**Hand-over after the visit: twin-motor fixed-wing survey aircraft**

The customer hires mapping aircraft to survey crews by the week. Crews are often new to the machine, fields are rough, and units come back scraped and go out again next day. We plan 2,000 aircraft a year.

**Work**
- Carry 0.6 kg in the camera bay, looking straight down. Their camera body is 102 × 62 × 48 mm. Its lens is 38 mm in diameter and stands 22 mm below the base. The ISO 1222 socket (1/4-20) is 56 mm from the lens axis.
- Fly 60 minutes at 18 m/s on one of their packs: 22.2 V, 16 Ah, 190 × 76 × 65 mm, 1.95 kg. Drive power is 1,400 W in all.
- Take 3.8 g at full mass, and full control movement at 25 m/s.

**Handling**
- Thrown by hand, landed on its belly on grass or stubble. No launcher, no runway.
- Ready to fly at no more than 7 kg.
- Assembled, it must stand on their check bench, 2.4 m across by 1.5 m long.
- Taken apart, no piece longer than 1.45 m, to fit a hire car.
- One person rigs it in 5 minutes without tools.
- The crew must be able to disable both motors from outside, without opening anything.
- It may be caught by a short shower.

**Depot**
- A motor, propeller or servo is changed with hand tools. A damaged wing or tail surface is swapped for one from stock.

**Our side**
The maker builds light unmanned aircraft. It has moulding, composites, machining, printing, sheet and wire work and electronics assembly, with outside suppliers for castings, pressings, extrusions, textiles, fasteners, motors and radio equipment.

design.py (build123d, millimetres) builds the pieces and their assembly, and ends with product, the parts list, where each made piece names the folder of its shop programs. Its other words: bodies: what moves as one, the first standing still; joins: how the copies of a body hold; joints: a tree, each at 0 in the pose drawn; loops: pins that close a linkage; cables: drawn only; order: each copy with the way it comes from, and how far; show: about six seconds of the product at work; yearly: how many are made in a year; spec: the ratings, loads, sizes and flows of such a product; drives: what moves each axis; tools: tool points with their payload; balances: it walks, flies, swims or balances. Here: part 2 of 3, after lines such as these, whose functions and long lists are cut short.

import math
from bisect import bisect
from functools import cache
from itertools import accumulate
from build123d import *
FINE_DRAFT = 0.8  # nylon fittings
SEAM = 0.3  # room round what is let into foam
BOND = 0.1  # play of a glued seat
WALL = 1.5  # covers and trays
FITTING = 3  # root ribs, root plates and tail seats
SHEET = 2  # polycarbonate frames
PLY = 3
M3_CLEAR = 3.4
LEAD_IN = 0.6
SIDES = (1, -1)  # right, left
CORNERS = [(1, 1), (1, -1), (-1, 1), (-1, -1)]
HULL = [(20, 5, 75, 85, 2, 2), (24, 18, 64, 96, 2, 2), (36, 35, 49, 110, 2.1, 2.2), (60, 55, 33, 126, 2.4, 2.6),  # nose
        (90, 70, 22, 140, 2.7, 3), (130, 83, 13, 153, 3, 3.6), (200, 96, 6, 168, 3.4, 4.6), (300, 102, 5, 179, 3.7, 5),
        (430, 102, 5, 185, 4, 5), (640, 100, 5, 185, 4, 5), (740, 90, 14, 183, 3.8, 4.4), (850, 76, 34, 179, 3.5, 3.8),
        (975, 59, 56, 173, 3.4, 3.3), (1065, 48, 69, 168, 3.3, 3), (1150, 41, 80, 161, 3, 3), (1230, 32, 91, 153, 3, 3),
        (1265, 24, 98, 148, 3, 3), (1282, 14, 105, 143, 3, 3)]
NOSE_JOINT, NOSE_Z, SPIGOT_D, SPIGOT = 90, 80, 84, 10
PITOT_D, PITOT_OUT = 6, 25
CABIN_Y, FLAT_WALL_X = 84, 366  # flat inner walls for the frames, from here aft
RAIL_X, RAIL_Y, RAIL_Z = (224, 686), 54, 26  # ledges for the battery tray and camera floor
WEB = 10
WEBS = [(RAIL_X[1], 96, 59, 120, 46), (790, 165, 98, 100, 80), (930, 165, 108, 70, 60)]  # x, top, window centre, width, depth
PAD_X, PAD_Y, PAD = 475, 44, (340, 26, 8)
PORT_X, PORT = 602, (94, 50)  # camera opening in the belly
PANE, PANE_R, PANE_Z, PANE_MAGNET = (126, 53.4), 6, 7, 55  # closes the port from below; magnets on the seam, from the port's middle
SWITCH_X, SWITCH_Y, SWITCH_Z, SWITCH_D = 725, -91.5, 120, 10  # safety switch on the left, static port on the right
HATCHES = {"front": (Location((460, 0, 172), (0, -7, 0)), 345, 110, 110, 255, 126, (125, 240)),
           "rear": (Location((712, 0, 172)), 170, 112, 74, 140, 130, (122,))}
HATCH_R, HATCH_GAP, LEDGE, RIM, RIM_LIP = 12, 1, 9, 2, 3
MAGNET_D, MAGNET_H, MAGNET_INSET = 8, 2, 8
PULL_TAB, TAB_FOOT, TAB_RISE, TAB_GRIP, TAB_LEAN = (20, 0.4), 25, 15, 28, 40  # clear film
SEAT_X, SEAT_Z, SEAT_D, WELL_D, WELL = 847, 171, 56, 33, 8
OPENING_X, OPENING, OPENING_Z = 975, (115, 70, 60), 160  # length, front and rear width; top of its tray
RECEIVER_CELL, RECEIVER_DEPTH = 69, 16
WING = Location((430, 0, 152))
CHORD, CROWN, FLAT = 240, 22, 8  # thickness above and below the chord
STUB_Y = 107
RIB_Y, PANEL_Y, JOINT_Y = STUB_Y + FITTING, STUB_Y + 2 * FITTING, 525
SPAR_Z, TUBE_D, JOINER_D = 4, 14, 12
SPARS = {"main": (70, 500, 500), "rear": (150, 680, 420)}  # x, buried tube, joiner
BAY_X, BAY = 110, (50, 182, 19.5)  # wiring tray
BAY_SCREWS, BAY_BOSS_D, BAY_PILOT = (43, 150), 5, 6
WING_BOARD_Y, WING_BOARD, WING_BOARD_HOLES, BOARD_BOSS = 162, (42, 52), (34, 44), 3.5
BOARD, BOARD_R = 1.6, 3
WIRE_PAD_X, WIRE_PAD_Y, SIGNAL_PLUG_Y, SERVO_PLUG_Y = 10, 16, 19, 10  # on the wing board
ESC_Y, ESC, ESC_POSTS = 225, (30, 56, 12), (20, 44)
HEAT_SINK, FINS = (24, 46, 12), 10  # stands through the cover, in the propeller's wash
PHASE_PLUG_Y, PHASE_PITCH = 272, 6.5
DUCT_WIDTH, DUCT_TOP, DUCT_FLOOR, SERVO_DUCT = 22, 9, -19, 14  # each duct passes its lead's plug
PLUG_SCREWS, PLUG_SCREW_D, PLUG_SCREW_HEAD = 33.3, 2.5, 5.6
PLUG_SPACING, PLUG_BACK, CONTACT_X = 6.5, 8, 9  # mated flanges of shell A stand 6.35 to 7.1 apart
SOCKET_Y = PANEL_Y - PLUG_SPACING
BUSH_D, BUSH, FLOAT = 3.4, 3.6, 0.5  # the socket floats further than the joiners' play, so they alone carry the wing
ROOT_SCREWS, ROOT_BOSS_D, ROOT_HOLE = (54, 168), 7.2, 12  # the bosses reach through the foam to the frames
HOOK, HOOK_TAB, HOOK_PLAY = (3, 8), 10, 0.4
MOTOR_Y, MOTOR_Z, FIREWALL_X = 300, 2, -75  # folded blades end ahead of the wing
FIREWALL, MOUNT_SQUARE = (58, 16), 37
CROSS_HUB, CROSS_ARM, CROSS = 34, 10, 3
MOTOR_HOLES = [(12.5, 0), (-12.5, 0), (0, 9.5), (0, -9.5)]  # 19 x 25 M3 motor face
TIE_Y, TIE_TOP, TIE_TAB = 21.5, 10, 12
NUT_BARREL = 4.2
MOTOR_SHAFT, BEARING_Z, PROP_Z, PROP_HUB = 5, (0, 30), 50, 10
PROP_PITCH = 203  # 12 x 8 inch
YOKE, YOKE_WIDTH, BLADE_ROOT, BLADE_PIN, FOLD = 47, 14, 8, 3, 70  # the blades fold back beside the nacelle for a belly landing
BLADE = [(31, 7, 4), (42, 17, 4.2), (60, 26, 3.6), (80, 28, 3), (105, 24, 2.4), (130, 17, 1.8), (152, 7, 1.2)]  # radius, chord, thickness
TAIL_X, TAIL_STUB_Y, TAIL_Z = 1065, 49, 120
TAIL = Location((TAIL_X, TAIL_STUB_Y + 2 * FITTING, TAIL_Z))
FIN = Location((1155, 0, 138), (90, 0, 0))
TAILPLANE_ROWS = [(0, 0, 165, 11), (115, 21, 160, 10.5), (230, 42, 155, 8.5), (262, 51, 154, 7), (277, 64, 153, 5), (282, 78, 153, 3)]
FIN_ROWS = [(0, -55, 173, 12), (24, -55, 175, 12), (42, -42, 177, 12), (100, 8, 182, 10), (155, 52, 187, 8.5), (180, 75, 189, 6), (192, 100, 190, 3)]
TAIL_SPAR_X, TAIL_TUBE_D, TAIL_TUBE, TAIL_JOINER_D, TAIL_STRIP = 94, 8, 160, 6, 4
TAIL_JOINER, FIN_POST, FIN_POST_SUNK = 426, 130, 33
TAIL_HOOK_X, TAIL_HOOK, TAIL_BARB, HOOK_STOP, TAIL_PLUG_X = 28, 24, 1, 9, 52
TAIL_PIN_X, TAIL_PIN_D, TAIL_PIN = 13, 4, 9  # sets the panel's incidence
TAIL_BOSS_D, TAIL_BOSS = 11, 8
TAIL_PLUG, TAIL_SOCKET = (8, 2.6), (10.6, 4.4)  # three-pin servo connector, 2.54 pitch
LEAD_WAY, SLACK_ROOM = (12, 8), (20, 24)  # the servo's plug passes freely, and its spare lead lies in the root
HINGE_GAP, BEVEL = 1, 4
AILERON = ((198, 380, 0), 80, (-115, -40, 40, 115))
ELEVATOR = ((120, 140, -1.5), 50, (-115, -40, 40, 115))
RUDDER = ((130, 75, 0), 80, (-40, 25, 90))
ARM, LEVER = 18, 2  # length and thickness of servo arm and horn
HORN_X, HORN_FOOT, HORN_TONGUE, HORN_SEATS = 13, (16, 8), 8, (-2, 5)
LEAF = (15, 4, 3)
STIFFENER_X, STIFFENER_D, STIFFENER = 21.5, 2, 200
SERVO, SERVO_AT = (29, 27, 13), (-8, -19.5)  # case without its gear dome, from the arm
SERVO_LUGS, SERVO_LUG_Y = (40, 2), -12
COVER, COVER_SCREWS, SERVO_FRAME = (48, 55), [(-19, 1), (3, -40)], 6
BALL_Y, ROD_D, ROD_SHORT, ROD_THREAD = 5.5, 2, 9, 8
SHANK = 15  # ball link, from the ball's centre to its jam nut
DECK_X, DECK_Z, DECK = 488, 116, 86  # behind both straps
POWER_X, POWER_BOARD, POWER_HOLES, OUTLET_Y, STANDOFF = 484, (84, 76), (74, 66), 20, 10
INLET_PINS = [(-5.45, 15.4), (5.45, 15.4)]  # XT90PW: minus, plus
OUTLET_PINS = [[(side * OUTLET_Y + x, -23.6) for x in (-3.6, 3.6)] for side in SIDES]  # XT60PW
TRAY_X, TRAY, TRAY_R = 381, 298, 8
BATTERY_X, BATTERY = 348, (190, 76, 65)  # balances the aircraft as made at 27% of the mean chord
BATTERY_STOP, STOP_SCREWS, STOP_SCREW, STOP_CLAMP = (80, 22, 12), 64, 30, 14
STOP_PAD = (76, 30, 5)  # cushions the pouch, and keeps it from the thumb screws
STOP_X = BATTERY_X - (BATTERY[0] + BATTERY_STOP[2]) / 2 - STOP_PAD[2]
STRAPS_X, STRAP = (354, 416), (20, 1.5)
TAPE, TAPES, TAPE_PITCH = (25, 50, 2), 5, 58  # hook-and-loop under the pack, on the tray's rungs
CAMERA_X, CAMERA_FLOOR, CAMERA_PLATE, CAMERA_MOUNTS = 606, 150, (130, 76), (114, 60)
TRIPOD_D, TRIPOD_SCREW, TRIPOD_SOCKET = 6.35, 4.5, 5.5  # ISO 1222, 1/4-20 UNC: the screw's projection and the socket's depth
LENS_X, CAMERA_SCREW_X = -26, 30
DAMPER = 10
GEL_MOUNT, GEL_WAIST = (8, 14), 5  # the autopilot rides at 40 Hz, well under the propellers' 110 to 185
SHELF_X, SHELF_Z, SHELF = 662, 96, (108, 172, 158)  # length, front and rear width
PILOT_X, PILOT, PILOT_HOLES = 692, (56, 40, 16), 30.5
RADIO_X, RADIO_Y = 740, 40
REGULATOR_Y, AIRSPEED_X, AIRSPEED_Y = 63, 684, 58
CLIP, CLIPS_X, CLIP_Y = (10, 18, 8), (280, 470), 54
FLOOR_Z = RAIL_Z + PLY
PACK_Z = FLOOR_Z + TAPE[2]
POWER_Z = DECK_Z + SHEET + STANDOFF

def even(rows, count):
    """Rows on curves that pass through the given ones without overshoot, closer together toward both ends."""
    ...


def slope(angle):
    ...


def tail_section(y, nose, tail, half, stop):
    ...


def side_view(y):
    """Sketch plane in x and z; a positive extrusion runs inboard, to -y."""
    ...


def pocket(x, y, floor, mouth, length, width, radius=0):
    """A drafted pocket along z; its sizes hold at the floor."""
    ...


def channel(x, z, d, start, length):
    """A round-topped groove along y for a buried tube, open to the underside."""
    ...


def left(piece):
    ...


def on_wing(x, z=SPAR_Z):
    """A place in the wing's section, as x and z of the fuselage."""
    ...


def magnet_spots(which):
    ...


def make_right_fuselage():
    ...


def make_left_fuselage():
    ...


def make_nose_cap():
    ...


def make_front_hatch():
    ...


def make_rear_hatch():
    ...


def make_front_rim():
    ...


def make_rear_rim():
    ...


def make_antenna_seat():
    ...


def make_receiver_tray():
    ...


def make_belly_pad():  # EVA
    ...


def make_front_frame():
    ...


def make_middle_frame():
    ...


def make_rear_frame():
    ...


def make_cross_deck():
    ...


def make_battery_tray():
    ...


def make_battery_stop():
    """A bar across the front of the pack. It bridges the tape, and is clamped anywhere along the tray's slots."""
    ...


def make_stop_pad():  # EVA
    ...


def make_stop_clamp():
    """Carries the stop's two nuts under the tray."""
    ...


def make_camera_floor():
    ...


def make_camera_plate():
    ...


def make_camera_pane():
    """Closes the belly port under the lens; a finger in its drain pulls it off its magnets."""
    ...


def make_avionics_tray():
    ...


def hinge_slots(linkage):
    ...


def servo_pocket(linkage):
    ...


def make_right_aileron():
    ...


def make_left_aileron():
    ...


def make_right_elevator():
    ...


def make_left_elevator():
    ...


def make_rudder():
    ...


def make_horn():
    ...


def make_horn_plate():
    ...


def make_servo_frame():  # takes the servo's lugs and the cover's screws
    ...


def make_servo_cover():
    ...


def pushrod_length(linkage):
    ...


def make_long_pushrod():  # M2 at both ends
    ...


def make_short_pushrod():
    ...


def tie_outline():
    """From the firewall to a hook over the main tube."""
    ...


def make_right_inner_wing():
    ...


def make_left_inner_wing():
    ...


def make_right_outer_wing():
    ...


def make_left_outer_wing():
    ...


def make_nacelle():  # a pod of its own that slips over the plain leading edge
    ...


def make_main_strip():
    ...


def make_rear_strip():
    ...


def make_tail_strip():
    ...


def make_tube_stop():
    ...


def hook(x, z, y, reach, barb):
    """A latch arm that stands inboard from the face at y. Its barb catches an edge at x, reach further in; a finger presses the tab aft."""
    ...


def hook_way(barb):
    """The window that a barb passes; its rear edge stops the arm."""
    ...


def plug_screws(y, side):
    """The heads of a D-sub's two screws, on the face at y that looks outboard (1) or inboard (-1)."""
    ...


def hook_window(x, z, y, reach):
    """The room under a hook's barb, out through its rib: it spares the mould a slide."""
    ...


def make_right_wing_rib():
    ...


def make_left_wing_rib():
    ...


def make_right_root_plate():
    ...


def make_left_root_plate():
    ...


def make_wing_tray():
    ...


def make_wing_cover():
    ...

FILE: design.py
def circuit_board(size, holes, d, terminals):
    with BuildPart() as board:
        with BuildSketch():
            RectangleRounded(*size, BOARD_R)
            with GridLocations(*holes, 2, 2):
                Circle(d / 2, mode=Mode.SUBTRACT)
            for drill, spots in terminals.items():
                with Locations(*spots):
                    Circle(drill / 2, mode=Mode.SUBTRACT)
        extrude(amount=BOARD)
    return board.part


def make_wing_board():
    return circuit_board(WING_BOARD, WING_BOARD_HOLES, 2.7, {3: [(u * WIRE_PAD_X, v * WIRE_PAD_Y) for u, v in CORNERS]})


def make_power_board():
    return circuit_board(POWER_BOARD, POWER_HOLES, 3.2, {3.8: INLET_PINS, 2.7: [*OUTLET_PINS[0], *OUTLET_PINS[1]]})


def make_tie_plate():
    with BuildPart() as plate:
        with BuildSketch():
            add(tie_outline())
            with Locations((FIREWALL_X, MOTOR_Z)):
                Rectangle(2 * PLY - 0.4, TIE_TAB)
            with Locations((SPARS["main"][0], SPAR_Z - 8)):
                SlotCenterToCenter(16, TUBE_D + BOND, rotation=90, mode=Mode.SUBTRACT)
        extrude(amount=PLY / 2, both=True)
    return plate.part


def make_firewall():
    with BuildPart() as wall:
        with BuildSketch():
            RectangleRounded(FIREWALL[0], *FIREWALL)
            Circle(16.5, mode=Mode.SUBTRACT)
            with Locations((0, DUCT_FLOOR - MOTOR_Z)):
                RectangleRounded(DUCT_WIDTH, 12, 2, align=(Align.CENTER, Align.MIN), mode=Mode.SUBTRACT)
            with GridLocations(2 * TIE_Y, 0, 2, 1):
                Rectangle(PLY + 0.2, TIE_TAB + 0.2, mode=Mode.SUBTRACT)
            with GridLocations(MOUNT_SQUARE, MOUNT_SQUARE, 2, 2):
                Circle(NUT_BARREL / 2, mode=Mode.SUBTRACT)
        extrude(amount=PLY)
    return wall.part


def make_motor_plate():  # an aluminium cross
    with BuildPart() as plate:
        with BuildSketch():
            Circle(CROSS_HUB / 2)
            with Locations((0, -14)):  # clears the motor's leads
                Rectangle(CROSS_HUB, CROSS_HUB, align=(Align.CENTER, Align.MAX), mode=Mode.SUBTRACT)
            for side in SIDES:
                SlotCenterToCenter(MOUNT_SQUARE * math.sqrt(2), CROSS_ARM, rotation=45 * side)
            Circle(5, mode=Mode.SUBTRACT)
            with Locations(*MOTOR_HOLES):
                Circle(M3_CLEAR / 2, mode=Mode.SUBTRACT)
            with GridLocations(MOUNT_SQUARE, MOUNT_SQUARE, 2, 2):
                Circle(M3_CLEAR / 2, mode=Mode.SUBTRACT)
        extrude(amount=CROSS)
    return plate.part


# ---------------------------------------------------------------- tail

def tail_pockets(linkage):
    run = linkage[0][1] + SERVO_AT[1]
    return [channel(TAIL_SPAR_X, 0, TAIL_TUBE_D, 0, TAIL_TUBE - FITTING + 1), servo_pocket(linkage), *hinge_slots(linkage),
            pocket(TAIL_PLUG_X, run / 2, 2, -13, 4, run), pocket(TAIL_PLUG_X, SLACK_ROOM[1] / 2 - 1, LEAD_WAY[1] / 2 + 1, -13, *SLACK_ROOM),
            pocket(TAIL_PLUG_X, run - COVER[1] / 2, LEAD_WAY[1] / 2, -13, LEAD_WAY[0], 32)]


def tail_panel(rows, linkage):
    with BuildPart() as panel:
        loft([tail_section(*row, linkage[0][0] - HINGE_GAP) for row in even(rows, 20)])
        for room in tail_pockets(linkage):
            add(room, mode=Mode.SUBTRACT)
    return panel.part


@cache
def make_right_tailplane():
    return tail_panel(TAILPLANE_ROWS, ELEVATOR)


def make_left_tailplane():
    return left(make_right_tailplane())


def make_fin():
    return tail_panel(FIN_ROWS, RUDDER)


def fitting_section(y):
    return tail_section(y, *TAILPLANE_ROWS[0][1:], ELEVATOR[0][0] - HINGE_GAP)


def make_tail_rib():
    latch = (TAIL_HOOK_X, 0, -FITTING, TAIL_HOOK)
    with BuildPart() as rib:
        extrude(fitting_section(0), FITTING, dir=(0, -1, 0))
        with BuildSketch(side_view(0)):
            with Locations((TAIL_SPAR_X, 0)):
                Circle((TAIL_TUBE_D + BOND) / 2)
            with Locations((TAIL_PLUG_X, 0)):
                RectangleRounded(*LEAD_WAY, 2)
        extrude(amount=FITTING, mode=Mode.SUBTRACT)
        with BuildSketch(), Locations((TAIL_PIN_X, -FITTING)):
            root, tip = TAIL_PIN_D / 2, TAIL_PIN_D / 2 - TAIL_PIN * slope(FINE_DRAFT)
            Polygon((0, 0), (0, -TAIL_PIN), (tip - 1, -TAIL_PIN), (tip, 2 - TAIL_PIN), (root, 0), align=None)
        revolve(axis=Axis((TAIL_PIN_X, 0, 0), (0, 1, 0)))
        add(hook_window(*latch), mode=Mode.SUBTRACT)
        add(hook(*latch, TAIL_BARB))
    return rib.part


def make_tail_seat():
    with BuildPart() as seat:
        extrude(fitting_section(-FITTING), FITTING, dir=(0, -1, 0))
        with BuildSketch(side_view(-2 * FITTING)), Locations((TAIL_SPAR_X, 0)):
            Circle(TAIL_BOSS_D / 2)
        extrude(amount=TAIL_BOSS, taper=FINE_DRAFT)
        post = TAIL_HOOK - FITTING  # the hook catches behind its end
        edge = TAIL_HOOK_X + post * slope(FINE_DRAFT)
        with BuildSketch(side_view(-2 * FITTING)), Locations((edge, 0)):
            Rectangle(FITTING, HOOK[1], align=(Align.MAX, Align.CENTER))
            with Locations((hook_way(TAIL_BARB)[0], 0)):
                Rectangle(HOOK_STOP, FITTING, align=(Align.MIN, Align.CENTER))
        extrude(amount=post, taper=FINE_DRAFT)
        with BuildSketch(side_view(-FITTING)):
            with Locations((edge, 0)):
                Rectangle(*hook_way(TAIL_BARB), align=(Align.MIN, Align.CENTER))
            with Locations((TAIL_PLUG_X, 0)):
                Rectangle(TAIL_SOCKET[0] + BOND, TAIL_SOCKET[1] + BOND)
            with Locations((TAIL_PIN_X, 0)):
                SlotOverall(TAIL_PIN_D + 1, TAIL_PIN_D + 0.2)
        extrude(amount=FITTING, mode=Mode.SUBTRACT)
        for radius, depth, taper in ((TAIL_JOINER_D / 2 + 0.2, FITTING + TAIL_BOSS, FINE_DRAFT), (TAIL_JOINER_D / 2 + 0.2 + LEAD_IN, 1, 45)):
            with BuildSketch(side_view(-FITTING)), Locations((TAIL_SPAR_X, 0)):
                Circle(radius)
            extrude(amount=depth, taper=taper, mode=Mode.SUBTRACT)
    return seat.part


# ---------------------------------------------------------------- bought parts

UP = (Align.CENTER, Align.CENTER, Align.MIN)
DOWN = (Align.CENTER, Align.CENTER, Align.MAX)


def tube(outside, bore, length, bevel=0):
    with BuildPart() as part:
        Cylinder(outside / 2, length, align=UP)
        if bevel:
            chamfer(part.edges().filter_by(GeomType.CIRCLE), bevel)
        if bore:
            Hole(bore / 2)
    return part.part


def case(length, width, height, radius=2):
    with BuildPart() as part:
        with BuildSketch():
            RectangleRounded(length, width, radius)
        extrude(amount=height)
        chamfer(part.edges().group_by(Axis.Z)[-1], radius / 3)
    return part.part


def socket_screw(length, head_d, head, edge, key):
    with BuildPart() as screw:
        Cylinder(head_d / 2, head, align=UP)
        chamfer(screw.edges().sort_by(Axis.Z)[-1], edge)
        Cylinder(1.5, length, align=DOWN)
        with BuildSketch(Plane.XY.offset(head)):
            RegularPolygon(key / 2, 6, major_radius=False)
        extrude(amount=-0.55 * head, mode=Mode.SUBTRACT)
    return screw.part


def make_button_screw():  # ISO 7380 M3x6
    return socket_screw(6, 5.7, 1.65, 1.2, 2)


def make_mount_screw():  # ISO 4762 M3x8
    return socket_screw(8, 5.5, 3, 0.3, 2.5)


def make_plug_screw():  # ISO 10642 M2.5x6
    with BuildPart() as screw:
        Cone(PLUG_SCREW_D / 2, PLUG_SCREW_HEAD / 2, (PLUG_SCREW_HEAD - PLUG_SCREW_D) / 2, align=DOWN)
        Cylinder(PLUG_SCREW_D / 2, 6, align=DOWN)
        with BuildSketch():
            RegularPolygon(0.75, 6, major_radius=False)
        extrude(amount=-1.1, mode=Mode.SUBTRACT)
    return screw.part


def tapping_screw(d, length):
    with BuildPart() as screw:
        with BuildSketch(Plane.XZ):
            Polygon((0, -length), (0.1 * d, -length), (d / 2, 0.8 * d - length), (d / 2, 0), (0.95 * d, 0), (0.95 * d, 0.48 * d), (0.63 * d, 0.83 * d), (0, 0.83 * d), align=None)
        revolve(axis=Axis.Z)
        with BuildSketch(Plane.XY.offset(0.4 * d)):
            Rectangle(d, d / 4)
            Rectangle(d / 4, d)
        extrude(amount=d, mode=Mode.SUBTRACT)
    return screw.part


def hexagon(flats, height, bore):
    with BuildPart() as nut:
        with BuildSketch():
            RegularPolygon(flats / 2, 6, major_radius=False)
            Circle(bore / 2, mode=Mode.SUBTRACT)
        extrude(amount=height)
    return nut.part


def make_link_nut():  # ISO 10511 M2
    with BuildPart() as nut:
        add(hexagon(4, 1.6, ROD_D))
        with Locations((0, 0, 1.6)):
            Cone(1.9, 1.6, 0.6, align=UP)
        Hole(ROD_D / 2)
    return nut.part


def make_pronged_nut():
    with BuildPart() as nut:
        Cylinder(4.5, 1, align=DOWN)
        Cylinder(NUT_BARREL / 2, 2.8, align=UP)
        Hole(1.5)
    return nut.part


def make_damper():
    with BuildPart() as damper:
        Cylinder(DAMPER / 2, DAMPER, align=UP)
        with Locations((0, 0, 0), (0, 0, DAMPER)):
            Cylinder(1.5, 8, mode=Mode.SUBTRACT)
    return damper.part


def make_gel_mount():
    d, height = GEL_MOUNT
    with BuildPart() as mount:
        with BuildSketch(Plane.XZ):
            Rectangle(d / 2, height, align=Align.MIN)
            with Locations((d / 2, height / 2)):
                RectangleRounded(d - GEL_WAIST, GEL_WAIST, 1, mode=Mode.SUBTRACT)
        revolve(axis=Axis.Z)
        with Locations((0, 0, 0), (0, 0, height)):
            Cylinder(1.5, 8, mode=Mode.SUBTRACT)
    return mount.part


def make_motor_controller():
    length, width, height = HEAT_SINK
    with BuildPart() as controller:
        add(case(*ESC))
        with Locations((0, 0, ESC[2])):
            Box(length, width, 2, align=UP)
            with GridLocations(0, (width - 1) / (FINS - 1), 1, FINS):
                Box(length, 1, height, align=UP)
    return controller.part


def make_motor_stator():
    """Base, bearing tube and twelve wound teeth; the mounting face is z = 0."""
    with BuildPart() as stator:
        Cylinder(19, 6, align=UP)
        Cylinder(8, BEARING_Z[1] + 4, align=UP)
        with Locations((0, -17, 0)):
            Box(13, 6, 6, align=UP)
        with BuildSketch(Plane.XY.offset(11)):
            Circle(17.5)
            Circle(16, mode=Mode.SUBTRACT)
            with PolarLocations(17, 12, start_angle=15):
                Rectangle(4, 1.6, mode=Mode.SUBTRACT)
            with PolarLocations(12, 12):
                Rectangle(9, 2.4)
        extrude(amount=20)
        with BuildSketch(Plane.XY.offset(9)), PolarLocations(12.5, 12):
            Rectangle(5.5, 4.6)
        extrude(amount=24)
        Hole(5.75)
        with Locations(*((0, 0, z) for z in BEARING_Z)):
            Cylinder(12.99 / 2, 4, align=UP, mode=Mode.SUBTRACT)  # press seats of the 695 bearings
        with Locations(*MOTOR_HOLES):
            Cylinder(1.5, 6, align=UP, mode=Mode.SUBTRACT)
    return stator.part


def make_motor_bell():
    """Can with fourteen magnets, vented front, shaft, and the knurled propeller adapter with its M6 stud."""
    with BuildPart() as bell:
        with BuildSketch(Plane.XZ):
            shaft = MOTOR_SHAFT / 2
            Polygon((0, -2.5), (shaft, -2.5), (shaft, -0.75), (2, -0.75), (2, 0), (shaft, 0), (shaft, 34), (3.7, 34), (3.7, 38), (19.8, 38), (19.8, 7),
                    (21, 7), (21, 39), (17, 42), (10, 43), (10, PROP_Z), (3, PROP_Z), (3, 70), (0, 70), align=None)
        revolve(axis=Axis.Z)
        with BuildSketch(Plane.XY.offset(11)), PolarLocations(19, 14):
            Rectangle(2.2, 6.5)
        extrude(amount=20)
        with BuildSketch(Plane.XY.offset(37)), PolarLocations(14.8, 6):
            SlotOverall(10, 6.5, rotation=90)
        extrude(amount=7, mode=Mode.SUBTRACT)
    return bell.part


def make_shaft_clip():  # DIN 6799 4
    with BuildPart() as clip:
        with BuildSketch():
            Circle(4.5)
            Circle(2, mode=Mode.SUBTRACT)
            Rectangle(5, 3.3, align=(Align.MIN, Align.CENTER), mode=Mode.SUBTRACT)
        extrude(amount=0.7)
    return clip.part


def make_propeller_yoke():
    with BuildPart() as yoke:
        with BuildSketch(Plane.XZ):
            SlotCenterToCenter(YOKE, PROP_HUB)
        extrude(amount=YOKE_WIDTH / 2, both=True)
        Cylinder(11, PROP_HUB)
        with GridLocations(YOKE, 0, 2, 1):
            Box(PROP_HUB + 1, BLADE_ROOT + 0.2, PROP_HUB, mode=Mode.SUBTRACT)
            Cylinder(BLADE_PIN / 2, YOKE_WIDTH + 2, rotation=(90, 0, 0))
        Hole(3.05)
    return yoke.part


@cache
def make_right_blade():
    with BuildPart() as blade:
        for radius, chord, thickness in BLADE:
            twist = math.degrees(math.atan(PROP_PITCH / (2 * math.pi * radius)))
            with BuildSketch(Plane((radius, 0, 0), x_dir=(0, 1, slope(twist)), z_dir=(1, 0, 0))):
                with BuildLine():
                    for bulge in (0.6, -0.4):
                        Spline((chord / 2, 0), (0, bulge * thickness), (-chord / 2, 0))
                make_face()
        loft()
        with BuildSketch(Plane.XZ), Locations((YOKE / 2, 0)):
            with Locations((BLADE_ROOT / 2, 0)):
                SlotCenterToCenter(BLADE_ROOT, BLADE_ROOT)
            Circle((BLADE_PIN + BOND) / 2, mode=Mode.SUBTRACT)
        extrude(amount=BLADE_ROOT / 2, both=True)
    return blade.part


def make_spinner_nut():
    with BuildPart() as nut:
        with BuildSketch(Plane.XZ):
            with BuildLine():
                Polyline((0, 24), (0, 11), (3, 11), (3, 0), (9, 0), (9, 4))
                Spline((9, 4), (6.5, 16), (0, 24), tangents=((0, 1), (-1, 0.4)))
            make_face()
        revolve(axis=Axis.Z)
        with Locations((0, 0, 15)):
            Cylinder(1.5, 20, rotation=(90, 0, 0), mode=Mode.SUBTRACT)
    return nut.part


def make_servo_case():
    with BuildPart() as servo:
        with Locations(SERVO_AT):
            Box(*SERVO)
        fillet(servo.edges().filter_by(Axis.Y), 1)
        with BuildSketch(side_view(SERVO_LUG_Y)), Locations((SERVO_AT[0], 0)):
            Rectangle(SERVO_LUGS[0], SERVO[2] - 2)
            with GridLocations(35, 0, 2, 1):
                Circle(1.1, mode=Mode.SUBTRACT)
        extrude(amount=SERVO_LUGS[1] / 2, both=True)
        with BuildSketch(side_view(-3)):
            Circle(6)
            with Locations((-7, 0)):
                Circle(3.5)
        extrude(amount=3)
        with BuildSketch(side_view(-3)):
            Circle(2.55)
        extrude(amount=6, mode=Mode.SUBTRACT)
    return servo.part


def make_servo_arm():
    with BuildPart() as arm:
        with BuildSketch(Plane.XZ):
            Circle(4.5)
            with Locations((0, -ARM / 2)):
                SlotCenterToCenter(ARM, 6, rotation=90)
            with Locations((0, -ARM), (0, 5 - ARM)):
                Circle(1.1, mode=Mode.SUBTRACT)
        extrude(amount=LEVER / 2, both=True)
        with BuildSketch(side_view(2)):  # splined shaft with its screw
            Circle(2.5)
        extrude(amount=10.9)
    return arm.part


def make_ball_stud():
    """The collar bears on z = 0; the M2 stud points to -z."""
    with BuildPart() as stud:
        with BuildSketch():
            RegularPolygon(2, 6, major_radius=False)
        extrude(amount=1.5)
        Cylinder(1.2, 3, align=UP)
        Cylinder(1, 5, align=DOWN)
        with Locations((0, 0, BALL_Y - LEVER / 2)):
            Sphere(2.4)
    return stud.part


def make_ball_socket():
    with BuildPart() as socket:
        Cylinder(3.8, 3)
        with BuildSketch(Plane.YZ.offset(2.8)):
            Circle(2.1)
        extrude(amount=SHANK - 2.8)
        Sphere(2.45, mode=Mode.SUBTRACT)
        with BuildSketch(Plane.YZ.offset(SHANK)):
            Circle(ROD_D / 2)
        extrude(amount=-8, mode=Mode.SUBTRACT)
    return socket.part


def hinge_leaf(way, knuckle):
    length, width, height = LEAF
    with BuildPart() as leaf:
        with Locations((way * (length + 2.2) / 2, 0)):
            Box(length - 2.2, width, height)
        with BuildSketch(Plane.XZ), Locations((way * 2, 0)):
            SlotCenterToCenter(4, height)
        extrude(amount=knuckle / 2, both=True)
    return leaf.part


def make_hinge_fork():
    with BuildPart() as fork:
        add(hinge_leaf(-1, LEAF[1]))
        Box(4, 1.8, 4, mode=Mode.SUBTRACT)
        Cylinder(0.6, LEAF[1], rotation=(90, 0, 0))
    return fork.part


def make_hinge_tongue():
    with BuildPart() as tongue:
        add(hinge_leaf(1, 1.6))
        Cylinder(0.65, LEAF[1], rotation=(90, 0, 0), mode=Mode.SUBTRACT)
    return tongue.part


def d_sub():
    """Flange and back of a D-sub 7W2: the flange's face is z = 0, the mating side points to +z."""
    with BuildPart() as connector:
        with BuildSketch():
            RectangleRounded(39.1, 12.5, 1.5)
        extrude(amount=-1)
        with BuildSketch():
            RectangleRounded(27, 10, 2)
        extrude(amount=-PLUG_BACK)
    return connector.part


def make_wing_plug():
    with BuildPart() as plug:
        add(d_sub())
        with GridLocations(PLUG_SCREWS, 0, 2, 1):  # clinch nuts
            Cylinder(2.3, 3.5, align=DOWN)
            Hole(PLUG_SCREW_D / 2)
        with BuildSketch():
            RectangleRounded(26, 9.2, 2)
            RectangleRounded(24.8, 8, 2, mode=Mode.SUBTRACT)
        extrude(amount=5.9)
    return plug.part


def make_wing_socket():
    with BuildPart() as socket:
        add(d_sub())
        with GridLocations(PLUG_SCREWS, 0, 2, 1):
            Hole(BUSH_D / 2 + FLOAT)
        with BuildSketch():
            RectangleRounded(24.6, 7.8, 2)
        extrude(amount=6.2)
        chamfer(socket.edges().group_by(Axis.Z)[-1], FLOAT + SEAM)
    return socket.part


def make_float_bush():
    """Swaged loosely into the socket's flange; its collar bears on z = 0."""
    with BuildPart() as bush:
        Cylinder(2.5, BUSH, align=DOWN)
        with Locations((0, 0, SOCKET_Y - STUB_Y + BOND)):
            Cylinder(2.5, 1 + 2 * BOND, align=DOWN, mode=Mode.SUBTRACT)
        Cylinder(BUSH_D / 2, BUSH, align=DOWN)
        Hole(PLUG_SCREW_D / 2)
    return bush.part


def make_tail_plug():
    with BuildPart() as plug:
        with BuildSketch(side_view(4)):
            Rectangle(*TAIL_PLUG)
        extrude(amount=14)
        chamfer(plug.edges().group_by(Axis.Y)[0], LEAD_IN)
    return plug.part


def make_tail_socket():
    with BuildPart() as socket:
        with BuildSketch(side_view(-FITTING)):
            Rectangle(*TAIL_SOCKET)
        extrude(amount=14)
        with BuildSketch(side_view(-2 * FITTING)):
            Rectangle(TAIL_SOCKET[0] + 2, TAIL_SOCKET[1] + 2)
        extrude(amount=1)
        with BuildSketch(side_view(-FITTING)):
            Rectangle(TAIL_PLUG[0] - 0.03, TAIL_PLUG[1] - 0.03)  # grips its plug
        extrude(amount=7.5, mode=Mode.SUBTRACT)
    return socket.part


def xt_socket(width, height, length):
    """Lies on the board; its mouth is at y = 0 and faces +y."""
    with BuildPart() as socket:
        Box(width, length, height, align=(Align.CENTER, Align.MAX, Align.MIN))
        with BuildSketch(Plane.XZ), Locations((0, height / 2)):
            RectangleRounded(width - 2, height - 2, 1.5)
        extrude(amount=8, mode=Mode.SUBTRACT)
    return socket.part


def xt_plug(width, height, length):
    with BuildPart() as plug:
        Box(width, length, height, align=(Align.CENTER, Align.MIN, Align.MIN))
        chamfer(plug.edges().filter_by(Axis.Y).group_by(Axis.X)[0], 2)
        with BuildSketch(Plane.XZ), Locations((0, height / 2)):
            RectangleRounded(width - 2, height - 2, 1.5)
            offset(amount=0.015)  # tight in its socket
        extrude(amount=7.5)
    return plug.part


def make_battery():
    with BuildPart() as pack:
        Box(*BATTERY, align=UP)
        fillet(pack.edges(), 4)
    return pack.part


def make_strap():
    width, thickness = STRAP
    with BuildPart() as strap:
        with BuildSketch(Plane.YZ) as loop:
            Rectangle(BATTERY[1], PACK_Z - RAIL_Z + BATTERY[2], align=(Align.CENTER, Align.MIN))
            fillet(loop.vertices().group_by(Axis.Y)[-1], 4)
            inside = loop.sketch_local
            offset(amount=thickness)
            add(inside, mode=Mode.SUBTRACT)
        extrude(amount=width / 2, both=True)
    return strap.part


def make_tape():
    with BuildPart() as tape:
        Box(*TAPE, align=UP)
    return tape.part


def make_pull_tab():
    """Stuck under a hatch, it rises through the gap behind it."""
    width, film = PULL_TAB
    with BuildPart() as tab:
        with BuildSketch(Plane.XZ):
            Rectangle(TAB_FOOT, film, align=(Align.MAX, Align.MIN))
            Rectangle(film, TAB_RISE, align=Align.MIN)
            with Locations(Location((0, TAB_RISE), TAB_LEAN)):
                Rectangle(TAB_GRIP, film, align=(Align.MIN, Align.MAX))
        extrude(amount=width / 2, both=True)
    return tab.part


def make_cable_clip():
    length, width, height = CLIP
    with BuildPart() as clip:
        with BuildSketch(Plane.YZ):
            with Locations((0, height / 2)):
                RectangleRounded(width, height, 1)
                RectangleRounded(width - 2 * WALL, height - 2 * WALL, 1, mode=Mode.SUBTRACT)
            with Locations((0, height)):
                Rectangle(1, height, mode=Mode.SUBTRACT)
        extrude(amount=length / 2, both=True)
    return clip.part


def make_camera():
    with BuildPart() as camera:
        add(case(102, 62, 48, 6))
        with Locations((LENS_X, 0)):
            Cylinder(19, 22, align=DOWN)
        with Locations((LENS_X, 0, -22)):
            Cone(16, 11, 3, align=UP, mode=Mode.SUBTRACT)
        with Locations((CAMERA_SCREW_X, 0)):
            Cylinder(TRIPOD_D / 2, TRIPOD_SOCKET, align=UP, mode=Mode.SUBTRACT)
    return camera.part


def thumb_screw(d, length, head_d):
    with BuildPart() as screw:
        Cylinder(head_d / 2, 5, align=UP)
        with PolarLocations(head_d / 2 + 0.4, head_d):
            Hole(0.9)
        Cylinder(d / 2, length, align=DOWN)
    return screw.part


def make_autopilot():
    with BuildPart() as unit:
        add(case(*PILOT, 3))
        with Locations((0, 0, PLY)), GridLocations(PILOT_HOLES, PILOT_HOLES + 6, 2, 2):
            Box(8, 14, 16, align=UP, mode=Mode.SUBTRACT)
        with GridLocations(PILOT_HOLES, PILOT_HOLES, 2, 2):
            Hole(M3_CLEAR / 2)
    return unit.part


def make_telemetry_radio():
    with BuildPart() as radio:
        add(case(50, 28, 12))
        with Locations((18, 0, 12)):
            Cylinder(4, 38, align=UP)
    return radio.part


def make_antenna():
    with BuildPart() as antenna:
        Cylinder(14.5, 42, align=UP)
        fillet(antenna.edges().sort_by(Axis.Z)[-1], 4)
        Cylinder(6.35 / 2, 10, align=DOWN)  # SMA, 1/4-36
    return antenna.part


def make_pitot_tube():
    with BuildPart() as probe:
        Cylinder(PITOT_D / 2, 40, align=DOWN)
        Cone(5, 2, 5, align=UP)
        Cylinder(2, PITOT_OUT, align=UP)
        Hole(0.75)
    return probe.part


def make_static_port():
    with BuildPart() as port:
        Cylinder(SWITCH_D / 2, 10, align=DOWN)
        Cylinder(1.5, 16, align=DOWN)
        Cone(8, 6, 0.6, align=UP)
        Hole(0.5)
    return port.part


def make_safety_switch():
    with BuildPart() as switch:
        Cylinder(SWITCH_D / 2, 20, align=DOWN)
        Cylinder(6.5, 1.5, align=UP)
        Cylinder(3.5, 3.5, align=UP)
    return switch.part


# ---------------------------------------------------------------- places

def both(*places, symmetric="y"):
    """The places on the right, then their mirror images, for a piece that is symmetric along that axis of its own."""
    def over(v):
        return Vector(v.X, -v.Y, v.Z)
    return [*places, *(Plane(over(p.origin), over(p.x_dir) * (-1 if symmetric == "x" else 1), over(p.z_dir) * (-1 if symmetric == "z" else 1)).location
                       for p in map(Plane, places))]


def four(place, grid, turn=Location()):
    return [place * Pos(u * grid[0] / 2, v * grid[1] / 2) * turn for u, v in CORNERS]


def tails(place, symmetric="z"):
    """On the right tailplane, the left tailplane and the fin."""
    return [*both(TAIL * place, symmetric=symmetric), FIN * place]


def linkages(places, symmetric="y"):
    """For each of the five surfaces in turn: places(servo ahead, hinges), from its horn."""
    aileron, elevator, rudder = ([frame * Pos(at) * place for place in places(ahead, hinges)]
                                 for frame, (at, ahead, hinges) in ((WING, AILERON), (TAIL, ELEVATOR), (FIN, RUDDER)))
    return [*both(*aileron, symmetric=symmetric), *both(*elevator, symmetric=symmetric), *rudder]


def copies(piece, places):
    return [place * piece for place in places]


FLIP, OUTBOARD, INBOARD = Rot(180, 0, 0), Rot(-90, 0, 0), Rot(90, 0, 0)
FORWARD = Plane((0, 0, 0), x_dir=(0, -1, 0), z_dir=(-1, 0, 0)).location
MAIN_X, MAIN_Z = on_wing(SPARS["main"][0])
FRAMES = [Pos(MAIN_X, y, MAIN_Z) * INBOARD for y in (CABIN_Y, SHEET - CABIN_Y)]
FIREWALLS = [WING * Pos(FIREWALL_X, side * MOTOR_Y, MOTOR_Z) * FORWARD for side in SIDES]
MOTORS = [wall * Pos(0, 0, PLY + CROSS) for wall in FIREWALLS]
YOKES = [m * Pos(0, 0, PROP_Z + PROP_HUB / 2) for m in MOTORS]
BLADES = [[yoke, yoke * Rot(0, 0, 180)] for yoke in YOKES]
MOUNT_SCREWS = [p for m in MOTORS for p in (*(m * Pos(x, y, -PLY) * FLIP for x, y in MOTOR_HOLES), *four(m, (MOUNT_SQUARE, MOUNT_SQUARE)))]
WING_TRAY = WING * Pos(BAY_X, PANEL_Y + BAY[1] / 2, WALL - FLAT)
WING_PCB = WING * Pos(BAY_X, WING_BOARD_Y, BAY[2] - FLAT - BOARD_BOSS) * Rot(0, 180, 0)
POWER_PCB = Location((POWER_X, 0, POWER_Z), 90)
INLET_PLUG = POWER_PCB * Pos(0, POWER_BOARD[1] / 2 + 2, BOARD)
OUTLET_PLUGS = [POWER_PCB * Location((side * OUTLET_Y, -POWER_BOARD[1] / 2 - 1, BOARD), 180) for side in SIDES]
XT90, XT60, MR60 = (21, 10, 20), (15.5, 8, 13), (20, 8, 13)
PHASE_PLUGS = both(WING * Pos(BAY_X, PHASE_PLUG_Y, BAY[2] - FLAT - MR60[1]), symmetric="x")
CAMERA_Z, PILOT_Z = FLOOR_Z + DAMPER + PLY, SHELF_Z + PLY + GEL_MOUNT[1]
PILOT_GRID = (PILOT_HOLES, PILOT_HOLES)
BUTTON_SCREWS = [*four(Pos(0, 0, -STANDOFF - SHEET) * POWER_PCB, POWER_HOLES, FLIP), *four(Pos(0, 0, BOARD) * POWER_PCB, POWER_HOLES),
                 *four(Pos(CAMERA_X, 0, RAIL_Z), CAMERA_MOUNTS, FLIP), *four(Pos(CAMERA_X, 0, CAMERA_Z), CAMERA_MOUNTS),
                 *four(Pos(PILOT_X, 0, SHELF_Z), PILOT_GRID, FLIP), *four(Pos(PILOT_X, 0, PILOT_Z + PLY), PILOT_GRID)]
STOP_NUTS = [Pos(STOP_X, side * STOP_SCREWS / 2, RAIL_Z - PLY) for side in SIDES]
PANE_MAGNETS = [Pos(PORT_X + side * PANE_MAGNET, 0, PANE_Z + z) for z in (SHEET, 0) for side in SIDES]  # two in the belly, two in the pane
TRAY_CLIPS = [Pos(x, CLIP_Y, FLOOR_Z) for x in CLIPS_X]
WEB_CLIPS = [Pos(x + WEB / 2, 0, z + depth / 2) * FLIP for x, _, z, _, depth in WEBS[1:]]
TAIL_STRIPS = tails(Pos(TAIL_SPAR_X, 0, -TAIL_TUBE_D / 2 - TAIL_STRIP), "x")
HORNS = linkages(lambda ahead, hinges: [Location()])
HINGES = linkages(lambda ahead, hinges: [Pos(0, y, 0) for y in hinges])
RODS = linkages(lambda ahead, hinges: [Pos(ROD_SHORT - ahead, BALL_Y, -ARM) * Rot(0, 90, 0)])

if __name__ == "__main__":
    assembly = Compound(children=[
        Location() * make_right_fuselage(),  # Right fuselage-1
        Location() * make_left_fuselage(),  # Left fuselage-1
        Location() * make_nose_cap(),  # Nose cap-1
        HATCHES["front"][0] * make_front_hatch(),  # Front hatch-1
        HATCHES["rear"][0] * make_rear_hatch(),  # Rear hatch-1
        HATCHES["front"][0] * make_front_rim(),  # Front rim-1
        HATCHES["rear"][0] * make_rear_rim(),  # Rear rim-1
        *copies(tube(MAGNET_D, 0, MAGNET_H, 0.2), [*(HATCHES[h][0] * Pos(x, y, z) for h in HATCHES for z in (-MAGNET_H, 0) for x, y in magnet_spots(h)), *PANE_MAGNETS]),  # Magnet
        *copies(make_pull_tab(), [seat for seat, *_ in HATCHES.values()]),  # Pull tab
        Pos(SEAT_X, 0, SEAT_Z) * make_antenna_seat(),  # Antenna seat-1
        Pos(SEAT_X, 0, SEAT_Z + RIM - WELL) * make_antenna(),  # Antenna-1
        Pos(SEAT_X, 0, SEAT_Z - WELL) * FLIP * hexagon(8, 2, 6.35),  # Antenna nut-1
        Pos(OPENING_X, 0, OPENING_Z) * make_receiver_tray(),  # Receiver tray-1
        Pos(OPENING_X + 43, 0, OPENING_Z - RECEIVER_DEPTH + WALL) * case(50, 50, 16, 6),  # Satellite receiver-1
        *copies(make_belly_pad(), both(Pos(PAD_X, PAD_Y, 0))),  # Belly pad
        *copies(make_front_frame(), FRAMES),  # Front frame
        *copies(make_middle_frame(), FRAMES),  # Middle frame
        *copies(make_rear_frame(), FRAMES),  # Rear frame
        Pos(DECK_X, 0, DECK_Z) * make_cross_deck(),  # Cross deck-1
        Pos(TRAY_X, 0, RAIL_Z) * make_battery_tray(),  # Battery tray-1
        Pos(CAMERA_X, 0, RAIL_Z) * make_camera_floor(),  # Camera floor-1
        Pos(CAMERA_X, 0, CAMERA_Z - PLY) * make_camera_plate(),  # Camera plate-1
        Pos(PORT_X, 0, PANE_Z) * make_camera_pane(),  # Camera pane-1
        Pos(SHELF_X, 0, SHELF_Z) * make_avionics_tray(),  # Avionics tray-1
        Pos(BATTERY_X, 0, PACK_Z) * make_battery(),  # Battery-1
        Location((STOP_X, 0, FLOOR_Z), 90) * INBOARD * make_battery_stop(),  # Battery stop-1
        Location((BATTERY_X - (BATTERY[0] + STOP_PAD[2]) / 2, 0, PACK_Z + 1), 90) * INBOARD * make_stop_pad(),  # Stop pad-1
        Pos(STOP_X, 0, RAIL_Z - PLY) * make_stop_clamp(),  # Stop clamp-1
        *copies(thumb_screw(3, STOP_SCREW, 11), [nut * Pos(0, 0, 2 * PLY + BATTERY_STOP[1]) for nut in STOP_NUTS]),  # Stop screw
        *copies(make_tape(), [Pos(TRAY_X + TAPE_PITCH * (k - TAPES // 2), 0, FLOOR_Z) for k in range(TAPES)]),  # Tape
        *copies(make_strap(), [Pos(x, 0, RAIL_Z) for x in STRAPS_X]),  # Strap
        *copies(make_cable_clip(), [*TRAY_CLIPS, *WEB_CLIPS]),  # Cable clip
        POWER_PCB * make_power_board(),  # Power board-1
        INLET_PLUG * xt_socket(*XT90),  # Battery socket-1
        INLET_PLUG * xt_plug(*XT90),  # Battery plug-1
        *copies(xt_socket(*XT60), OUTLET_PLUGS),  # Feeder socket
        *copies(xt_plug(*XT60), OUTLET_PLUGS),  # Feeder plug
        *copies(hexagon(5.5, STANDOFF, 3), four(Pos(0, 0, -STANDOFF) * POWER_PCB, POWER_HOLES)),  # Standoff
        Pos(POWER_X, REGULATOR_Y, DECK_Z + SHEET) * case(55, 26, 12),  # Regulator-1
        *copies(make_damper(), four(Pos(CAMERA_X, 0, FLOOR_Z), CAMERA_MOUNTS)),  # Damper
        *copies(make_gel_mount(), four(Pos(PILOT_X, 0, SHELF_Z + PLY), PILOT_GRID)),  # Gel mount
        *copies(make_button_screw(), BUTTON_SCREWS),  # Button screw
        Pos(CAMERA_X, 0, CAMERA_Z) * make_camera(),  # Camera-1
        Pos(CAMERA_X + CAMERA_SCREW_X, 0, CAMERA_Z - PLY) * FLIP * thumb_screw(TRIPOD_D, PLY + TRIPOD_SCREW, 16),  # Camera screw-1
        Pos(PILOT_X, 0, PILOT_Z) * make_autopilot(),  # Autopilot-1
        Pos(RADIO_X, RADIO_Y, SHELF_Z + PLY) * make_telemetry_radio(),  # Telemetry radio-1
        Pos(RADIO_X, -RADIO_Y, SHELF_Z + PLY) * case(40, 22, 10),  # Control receiver-1
        Pos(AIRSPEED_X, AIRSPEED_Y, SHELF_Z + PLY) * case(18, 24, 12),  # Airspeed sensor-1
        Pos(HULL[0][0], 0, NOSE_Z) * FORWARD * make_pitot_tube(),  # Pitot tube-1
        Pos(SWITCH_X, -SWITCH_Y, SWITCH_Z) * OUTBOARD * make_static_port(),  # Static port-1

        Pos(SWITCH_X, SWITCH_Y, SWITCH_Z) * INBOARD * make_safety_switch(),  # Safety switch-1

        WING * make_right_root_plate(),  # Right root plate-1
        WING * make_left_root_plate(),  # Left root plate-1
        *copies(tapping_screw(2.9, 13), both(*(WING * Pos(x, CABIN_Y - SHEET, SPAR_Z) * INBOARD for x in ROOT_SCREWS))),  # Root screw
        *copies(make_wing_socket(), both(WING * Pos(BAY_X, SOCKET_Y, SPAR_Z) * OUTBOARD)),  # Wing socket
        *copies(make_float_bush(), both(*(WING * seat for seat in plug_screws(STUB_Y, 1)))),  # Float bush
        *copies(make_wing_plug(), both(WING * Pos(BAY_X, PANEL_Y, SPAR_Z) * INBOARD)),  # Wing plug
        *copies(make_plug_screw(), both(*(WING * head for head in (*plug_screws(RIB_Y, 1), *plug_screws(RIB_Y, -1))))),  # Plug screw
        WING * Pos(SPARS["main"][0], -SPARS["main"][2] / 2, SPAR_Z) * OUTBOARD * tube(JOINER_D - BOND, 8, SPARS["main"][2], LEAD_IN),  # Main joiner-1
        WING * Pos(SPARS["rear"][0], -SPARS["rear"][2] / 2, SPAR_Z) * OUTBOARD * tube(JOINER_D - BOND, 10, SPARS["rear"][2], LEAD_IN),  # Rear joiner-1
        *copies(tube(TUBE_D, JOINER_D, SPARS["main"][1]), both(WING * Pos(SPARS["main"][0], RIB_Y, SPAR_Z) * OUTBOARD)),  # Main tube
        *copies(tube(TUBE_D, JOINER_D, SPARS["rear"][1]), both(WING * Pos(SPARS["rear"][0], RIB_Y, SPAR_Z) * OUTBOARD)),  # Rear tube
        *copies(make_tube_stop(), both(*(WING * Pos(x, joiner / 2 + BOND, SPAR_Z) * OUTBOARD for x, _, joiner in SPARS.values()))),  # Tube stop
        *copies(make_main_strip(), both(WING * Pos(SPARS["main"][0], PANEL_Y, -FLAT), symmetric="x")),  # Main strip
        *copies(make_rear_strip(), both(WING * Pos(SPARS["rear"][0], PANEL_Y, -FLAT), symmetric="x")),  # Rear strip
        WING * make_right_wing_rib(),  # Right wing rib-1
        WING * make_left_wing_rib(),  # Left wing rib-1
        WING * make_right_inner_wing(),  # Right inner wing-1
        WING * make_left_inner_wing(),  # Left inner wing-1
        WING * make_right_outer_wing(),  # Right outer wing-1
        WING * make_left_outer_wing(),  # Left outer wing-1
        WING * make_right_aileron(),  # Right aileron-1
        WING * make_left_aileron(),  # Left aileron-1
        *copies(make_wing_tray(), both(WING_TRAY, symmetric="x")),  # Wing tray
        *copies(make_wing_cover(), both(WING_TRAY * Pos(0, 0, -WALL), symmetric="x")),  # Wing cover
        *copies(make_wing_board(), both(WING_PCB, symmetric="x")),  # Wing board
        *copies(tapping_screw(2.2, 6.5), both(*four(WING_PCB * Pos(0, 0, BOARD), WING_BOARD_HOLES), *four(WING_TRAY * Pos(0, 0, -WALL), BAY_SCREWS, FLIP))),  # Tray screw
        *copies(make_motor_controller(), both(WING * Pos(BAY_X, ESC_Y, WALL - FLAT + ESC[2]) * FLIP)),  # Motor controller
        *copies(xt_socket(*MR60), PHASE_PLUGS),  # Phase socket
        *copies(xt_plug(*MR60), PHASE_PLUGS),  # Phase plug

        *copies(make_nacelle(), both(WING * Pos(0, MOTOR_Y, 0))),  # Nacelle
        *copies(make_tie_plate(), both(*(WING * Pos(0, MOTOR_Y + side * TIE_Y, 0) * INBOARD for side in SIDES), symmetric="z")),  # Tie plate
        *copies(make_firewall(), FIREWALLS),  # Firewall
        *copies(make_pronged_nut(), [p for wall in FIREWALLS for p in four(wall, (MOUNT_SQUARE, MOUNT_SQUARE))] + STOP_NUTS),  # Pronged nut
        *copies(make_motor_plate(), [wall * Pos(0, 0, PLY) for wall in FIREWALLS]),  # Motor plate
        *copies(make_mount_screw(), MOUNT_SCREWS),  # Mount screw
        *copies(make_motor_stator(), MOTORS),  # Motor stator
        *copies(make_motor_bell(), MOTORS),  # Motor bell
        *copies(tube(13, 8.1, 4), [m * Pos(0, 0, z) for m in MOTORS for z in BEARING_Z]),  # Bearing outer ring
        *copies(tube(7.6, MOTOR_SHAFT, 4), [m * Pos(0, 0, z) for m in MOTORS for z in BEARING_Z]),  # Bearing inner ring
        *copies(make_shaft_clip(), [m * Pos(0, 0, -0.72) for m in MOTORS]),  # Shaft clip
        *copies(make_propeller_yoke(), YOKES),  # Propeller yoke
        *copies(make_right_blade(), BLADES[0]),  # Right blade
        *copies(left(make_right_blade()), BLADES[1]),  # Left blade
        *copies(tube(18, 6.4, 1.6), [m * Pos(0, 0, PROP_Z + PROP_HUB) for m in MOTORS]),  # Propeller washer
        *copies(make_spinner_nut(), [m * Pos(0, 0, PROP_Z + PROP_HUB + 1.6) for m in MOTORS]),  # Spinner nut

        TAIL * make_right_tailplane(),  # Right tailplane-1
        both(TAIL)[1] * make_left_tailplane(),  # Left tailplane-1
        TAIL * make_right_elevator(),  # Right elevator-1
        both(TAIL)[1] * make_left_elevator(),  # Left elevator-1
        FIN * make_fin(),  # Fin-1
        FIN * make_rudder(),  # Rudder-1
        *copies(make_tail_rib(), tails(Location())),  # Tail rib
        *copies(make_tail_seat(), tails(Location())),  # Tail seat
        *copies(make_tail_plug(), tails(Pos(TAIL_PLUG_X, 0, 0))),  # Tail plug
        *copies(make_tail_socket(), tails(Pos(TAIL_PLUG_X, 0, 0))),  # Tail socket
        *copies(tube(TAIL_TUBE_D, TAIL_JOINER_D, TAIL_TUBE), tails(Pos(TAIL_SPAR_X, -FITTING, 0) * OUTBOARD, "y")),  # Tail tube
        *copies(make_tail_strip(), TAIL_STRIPS[:2]),  # Tail strip
        TAIL_STRIPS[2] * make_tail_strip(),  # Fin strip-1
        Pos(TAIL_X + TAIL_SPAR_X, -TAIL_JOINER / 2, TAIL_Z) * OUTBOARD * tube(TAIL_JOINER_D - BOND, 4, TAIL_JOINER, LEAD_IN),  # Tail joiner-1
        FIN * Pos(TAIL_SPAR_X, -FIN_POST_SUNK, 0) * OUTBOARD * tube(TAIL_JOINER_D - BOND, 4, FIN_POST, LEAD_IN),  # Fin post-1

        *copies(make_hinge_fork(), HINGES),  # Hinge fork
        *copies(make_hinge_tongue(), HINGES),  # Hinge tongue
        *copies(make_horn(), HORNS),  # Horn
        *copies(make_horn_plate(), [horn * Pos(HORN_X, 0, HORN_SEATS[1]) for horn in HORNS]),  # Horn plate
        *copies(tube(STIFFENER_D, 0, STIFFENER), [horn * Pos(STIFFENER_X, -STIFFENER / 2, 0) * OUTBOARD for horn in HORNS]),  # Stiffener
        *copies(make_servo_case(), linkages(lambda ahead, _: [Pos(-ahead, 0, 0)], "z")),  # Servo case
        *copies(make_servo_arm(), linkages(lambda ahead, _: [Pos(-ahead, 0, 0)], "x")),  # Servo arm
        *copies(make_servo_cover(), linkages(lambda ahead, _: [Pos(-ahead, 0, -(SERVO[2] + WALL) / 2)], "z")),  # Servo cover
        *copies(make_servo_frame(), linkages(lambda ahead, _: [Pos(-ahead, 0, (SERVO_FRAME - SERVO[2]) / 2)], "z")),  # Servo frame
        *copies(tapping_screw(2.2, 6.5), linkages(lambda ahead, _: [Pos(x - ahead, y, -SERVO[2] / 2 - WALL) * FLIP for x, y in COVER_SCREWS])),  # Cover screw
        *copies(make_ball_stud(), linkages(lambda ahead, _: [Pos(x, LEVER / 2, -ARM) * OUTBOARD for x in (-ahead, 0)])),  # Ball stud
        *copies(make_ball_socket(), linkages(lambda ahead, _: [Pos(x, BALL_Y, -ARM) * OUTBOARD * Rot(0, 0, turn) for x, turn in ((-ahead, 0), (0, 180))])),  # Ball socket
        *copies(make_link_nut(), linkages(lambda ahead, _: [Pos(x, -LEVER / 2, -ARM) * INBOARD for x in (-ahead, 0)])),  # Link nut
        *copies(hexagon(4, 1.6, 2), linkages(lambda ahead, _: [Pos(x, BALL_Y, -ARM) * Rot(0, turn, 0) for x, turn in ((SHANK - ahead, 90), (-SHANK, -90))])),  # Jam nut
        *copies(make_long_pushrod(), [RODS[0], RODS[1], RODS[4]]),  # Long pushrod
        *copies(make_short_pushrod(), RODS[2:4]),  # Short pushrod
    ])


# ---------------------------------------------------------------- pieces

def made(name, material, finish, **more):
    return {name: {"folder": name.lower().replace(" ", "_"), "material": material, "finish": finish, **more}}


def bought(what, finish, grams, material="ABS", **more):
    return {"bought": what, "finish": finish, "material": material, "grams": grams, **more}


def thread(male, d, pitch, start, end):
    return {"male": male, "d": d, "pitch": pitch, "from": list(start), "to": list(end)}


def carbon(outside, bore, length):
    grams = round(math.pi / 4 * (outside ** 2 - bore ** 2) * length * 0.00155, 1)
    return bought(f"carbon fibre tube {outside} x {bore} x {length}" if bore else f"carbon fibre rod {outside} x {length}", "black plastic", grams, "carbon fibre")


def rod_threads(linkage):
    length = pushrod_length(linkage)
    return [thread(True, ROD_D, 0.4, (0, 0, a), (0, 0, b)) for a, b in ((ROD_THREAD, 0), (length - ROD_THREAD, length))]


GREY, PALE, BLUE, BLACK = "#a4b0bc paint", "#c3cdd9 paint", "#1e90dc paint", "black plastic"
HANDS = ("Right", "Left")
MOTOR = "brushless outrunner motor 3520, 500 rpm/V, 22.2 V 700 W, with propeller adapter"
SERVO_UNIT = "metal-gear servo 29 x 13 x 31, 6 V 0.4 N m, with potentiometer, ball bearing and arm"
HINGE_UNIT, BALL_LINK = "pinned nylon hinge 4 x 30", "ball link M2 with ball stud"
PROPELLER = "folding propeller 12 x 8 inch on a 47 yoke, from a handed pair"
WING_SOCKET = "D-sub 7W2 socket with M2.5 float bushes, 2 x 40 A and 5 signals"
pieces = {}
for name in ("Nose cap", "Nacelle", *(f"{hand} {part}" for hand in HANDS for part in ("fuselage", "inner wing", "outer wing", "aileron", "tailplane", "elevator"))):
    pieces |= made(name, "foam", GREY)
for names, material, finish in (
        (("Front hatch", "Rear hatch"), "foam", PALE), (("Fin", "Rudder"), "foam", BLUE),
        (("Main strip", "Rear strip", "Tail strip", "Tube stop"), "foam", "#a4b0bc plastic"), (("Belly pad", "Stop pad"), "foam", "#1e90dc plastic"),
        (("Right wing rib", "Left wing rib", "Right root plate", "Left root plate", "Tail rib", "Tail seat", "Horn"), "PA6", BLACK),
        (("Front rim", "Rear rim", "Wing tray"), "ABS", BLACK),
        (("Receiver tray", "Servo cover", "Wing cover", "Horn plate"), "ASA", BLACK), (("Antenna seat",), "ASA", "#c3cdd9 plastic"),
        (("Front frame", "Middle frame", "Rear frame", "Cross deck"), "PC", BLACK), (("Battery tray",), "PC", "light grey plastic"), (("Camera pane",), "PC", "clear"),
        (("Camera floor", "Camera plate", "Avionics tray", "Tie plate", "Firewall", "Servo frame", "Battery stop", "Stop clamp"), "plywood", "plywood"),
        (("Motor plate",), "aluminium 5052-H32", "aluminium"),
        (("Power board", "Wing board"), "FR4", "green plastic")):
    for name in names:
        pieces |= made(name, material, finish)
pieces["Fin strip"] = pieces["Tail strip"] | {"finish": "#1e90dc plastic"}
pieces |= made("Long pushrod", "stainless steel 304", "stainless steel", threads=rod_threads(AILERON))
pieces |= made("Short pushrod", "stainless steel 304", "stainless steel", threads=rod_threads(ELEVATOR))
pieces |= {
    "Main joiner": carbon(JOINER_D - BOND, 8, SPARS["main"][2]), "Rear joiner": carbon(JOINER_D - BOND, 10, SPARS["rear"][2]),
    "Main tube": carbon(TUBE_D, JOINER_D, SPARS["main"][1]), "Rear tube": carbon(TUBE_D, JOINER_D, SPARS["rear"][1]),
    "Tail joiner": carbon(TAIL_JOINER_D - BOND, 4, TAIL_JOINER), "Fin post": carbon(TAIL_JOINER_D - BOND, 4, FIN_POST),
    "Tail tube": carbon(TAIL_TUBE_D, TAIL_JOINER_D, TAIL_TUBE), "Stiffener": carbon(STIFFENER_D, 0, STIFFENER),
    "Magnet": {"bought": "MAGNET 8x2"}, "Link nut": {"bought": "ISO10511 M2"}, "Jam nut": {"bought": "ISO4032 M2"},
    # The machine screws are bought with a locking patch, which their standards' names don't say
    "Button screw": {"bought": "ISO7380 M3x6"}, "Mount screw": {"bought": "ISO4762 M3x8"}, "Plug screw": {"bought": "ISO10642 M2.5x6"},
    "Root screw": {"bought": "TAPPING 2.9x13"}, "Tray screw": {"bought": "TAPPING 2.2x6.5"}, "Cover screw": {"bought": "TAPPING 2.2x6.5"},
    "Bearing outer ring": {"bought": "BEARING 695"}, "Bearing inner ring": {"bought": "BEARING 695"}, "Shaft clip": {"bought": "DIN6799 4"},
    "Pronged nut": bought("pronged T-nut M3", "zinc steel", 0.7, "steel DC01", threads=[thread(False, 3, 0.5, (0, 0, 2.8), (0, 0, -1))]),
    "Standoff": bought("hexagon spacer M3 x 10, tapped through", "brass", 1.6, "brass C360", threads=[thread(False, 3, 0.5, (0, 0, 0), (0, 0, STANDOFF))]),
    "Damper": bought("rubber vibration mount 10 x 10 with steel M3 inserts", "black rubber", 2, "rubber",
                     threads=[thread(False, 3, 0.5, (0, 0, a), (0, 0, b)) for a, b in ((0, 4), (DAMPER, DAMPER - 4))]),
    "Gel mount": bought("silicone gel vibration mount 8 x 14 with M3 inserts, 0.6 N/mm", "blue rubber", 1, "silicone",
                        threads=[thread(False, 3, 0.5, (0, 0, a), (0, 0, b)) for a, b in ((0, 4), (GEL_MOUNT[1], GEL_MOUNT[1] - 4))]),
    "Motor stator": bought(MOTOR, "copper", 118, "aluminium 6061-T6", threads=[thread(False, 3, 0.5, (x, y, 0), (x, y, 6)) for x, y in MOTOR_HOLES]),
    "Motor bell": bought(MOTOR, "blackened steel", 88, "steel C45", threads=[thread(True, 6, 1, (0, 0, PROP_Z + 8), (0, 0, 70))]),
    "Propeller yoke": bought(PROPELLER, "aluminium", 14, "aluminium 6061-T6"),
    **{f"{hand} blade": bought(PROPELLER, BLACK, 8, "PA6-GF30") for hand in HANDS},
    "Propeller washer": bought("washer ISO 7093 M6, aluminium", "aluminium", 1, "aluminium 6061-T6"),
    "Spinner nut": bought("spinner lock nut M6 with nylon insert", "aluminium", 9, "aluminium 6061-T6", threads=[thread(False, 6, 1, (0, 0, 0), (0, 0, 11))]),
    "Motor controller": bought("brushless motor controller 22.2 V 60 A with finned heat sink", "aluminium", 62, "aluminium 6061-T6"),
    "Servo case": bought(SERVO_UNIT, BLACK, 19), "Servo arm": bought(SERVO_UNIT, "white plastic", 2, "PA6"),
    "Hinge fork": bought(HINGE_UNIT, "white plastic", 0.2, "PA6"), "Hinge tongue": bought(HINGE_UNIT, "white plastic", 0.2, "PA6"),
    "Ball stud": bought(BALL_LINK, "brass", 0.7, "brass C360", threads=[thread(True, 2, 0.4, (0, 0, 0), (0, 0, -5))]),
    "Ball socket": bought(BALL_LINK, BLACK, 0.3, "PA6", threads=[thread(False, 2, 0.4, (SHANK, 0, 0), (SHANK - 8, 0, 0))]),
    "Battery": bought("lithium polymer battery 6S 22.2 V 16 Ah 15C, with protection board and thermistor", "#1446c8 plastic", 1950),
    "Strap": bought("hook-and-loop battery strap 20 x 350", "black fabric", 6, "fabric"),
    "Tape": bought("self-adhesive hook-and-loop tape 25 x 50", "black fabric", 1, "PA6"),
    "Pull tab": bought("self-adhesive polyester pull tab 20 x 70", "clear", 0.7, "PET", flexible=True),
    "Stop screw": bought("knurled thumb screw M3 x 30", "stainless steel", 4, "stainless steel 304", threads=[thread(True, 3, 0.5, (0, 0, 0), (0, 0, -STOP_SCREW))]),
    "Cable clip": bought("self-adhesive nylon cable clip 18 x 10", "white plastic", 0.7, "PA6"),
    "Battery socket": bought("connector XT90PW, 90 A", "yellow plastic", 9, "PA6"), "Battery plug": bought("cable plug XT90, 90 A", "yellow plastic", 8, "PA6"),
    "Feeder socket": bought("connector XT60PW, 60 A", "yellow plastic", 4, "PA6"), "Feeder plug": bought("cable plug XT60, 60 A", "yellow plastic", 4, "PA6"),
    "Phase socket": bought("keyed cable socket MR60, 3 poles, 60 A", "yellow plastic", 4, "PA6"),
    "Phase plug": bought("keyed cable plug MR60, 3 poles, 60 A", "yellow plastic", 4, "PA6"),
    "Wing socket": bought(WING_SOCKET, "zinc steel", 9.4, "steel DC01"),
    "Float bush": bought(WING_SOCKET, "zinc steel", 0.3, "steel DC01", threads=[thread(False, PLUG_SCREW_D, 0.45, (0, 0, 0), (0, 0, -BUSH))]),
    "Wing plug": bought("D-sub 7W2 plug with M2.5 clinch nuts, 2 x 40 A and 5 signals", "zinc steel", 10, "steel DC01",
                        threads=[thread(False, PLUG_SCREW_D, 0.45, (u * PLUG_SCREWS / 2, 0, 0), (u * PLUG_SCREWS / 2, 0, -3.5)) for u in SIDES]),
    "Tail socket": bought("keyed servo socket, 3 pins at 2.54, 3 A", BLACK, 1), "Tail plug": bought("keyed servo plug, 3 pins at 2.54, 3 A", BLACK, 0.5),
    "Regulator": bought("step-down regulator 22.2 V to 6 V 10 A and 5 V 3 A", "aluminium", 34, "aluminium 6061-T6"),
    "Camera": bought("mapping camera 24 MP with 35 mm lens, 5 V 4 W", "dark grey plastic", 400,
                     threads=[thread(False, TRIPOD_D, 1.27, (CAMERA_SCREW_X, 0, 0), (CAMERA_SCREW_X, 0, TRIPOD_SOCKET))]),
    "Camera screw": bought("knurled thumb screw 1/4-20 x 7.5, ISO 1222", "stainless steel", 9, "stainless steel 304",
                           threads=[thread(True, TRIPOD_D, 1.27, (0, 0, 0), (0, 0, -PLY - TRIPOD_SCREW))]),
    "Autopilot": bought("flight controller with inertial sensor and barometer, 5 V 2 W", "#e07820 plastic", 38),
    "Telemetry radio": bought("telemetry radio with stub antenna, 5 V 1 W", "dark grey plastic", 24),
    "Control receiver": bought("radio control receiver, 5 V 0.5 W", BLACK, 9),
    "Satellite receiver": bought("satellite receiver with compass, 5 V 0.5 W", BLACK, 30),
    "Antenna": bought("helical positioning antenna with SMA bulkhead", BLACK, 19, threads=[thread(True, 6.35, 0.706, (0, 0, 0), (0, 0, -10))]),
    "Antenna nut": bought("SMA nut 1/4-36", "brass", 0.5, "brass C360", threads=[thread(False, 6.35, 0.706, (0, 0, 0), (0, 0, 2))]),
    "Airspeed sensor": bought("differential pressure sensor, I2C, 5 V 0.05 W", BLACK, 5),
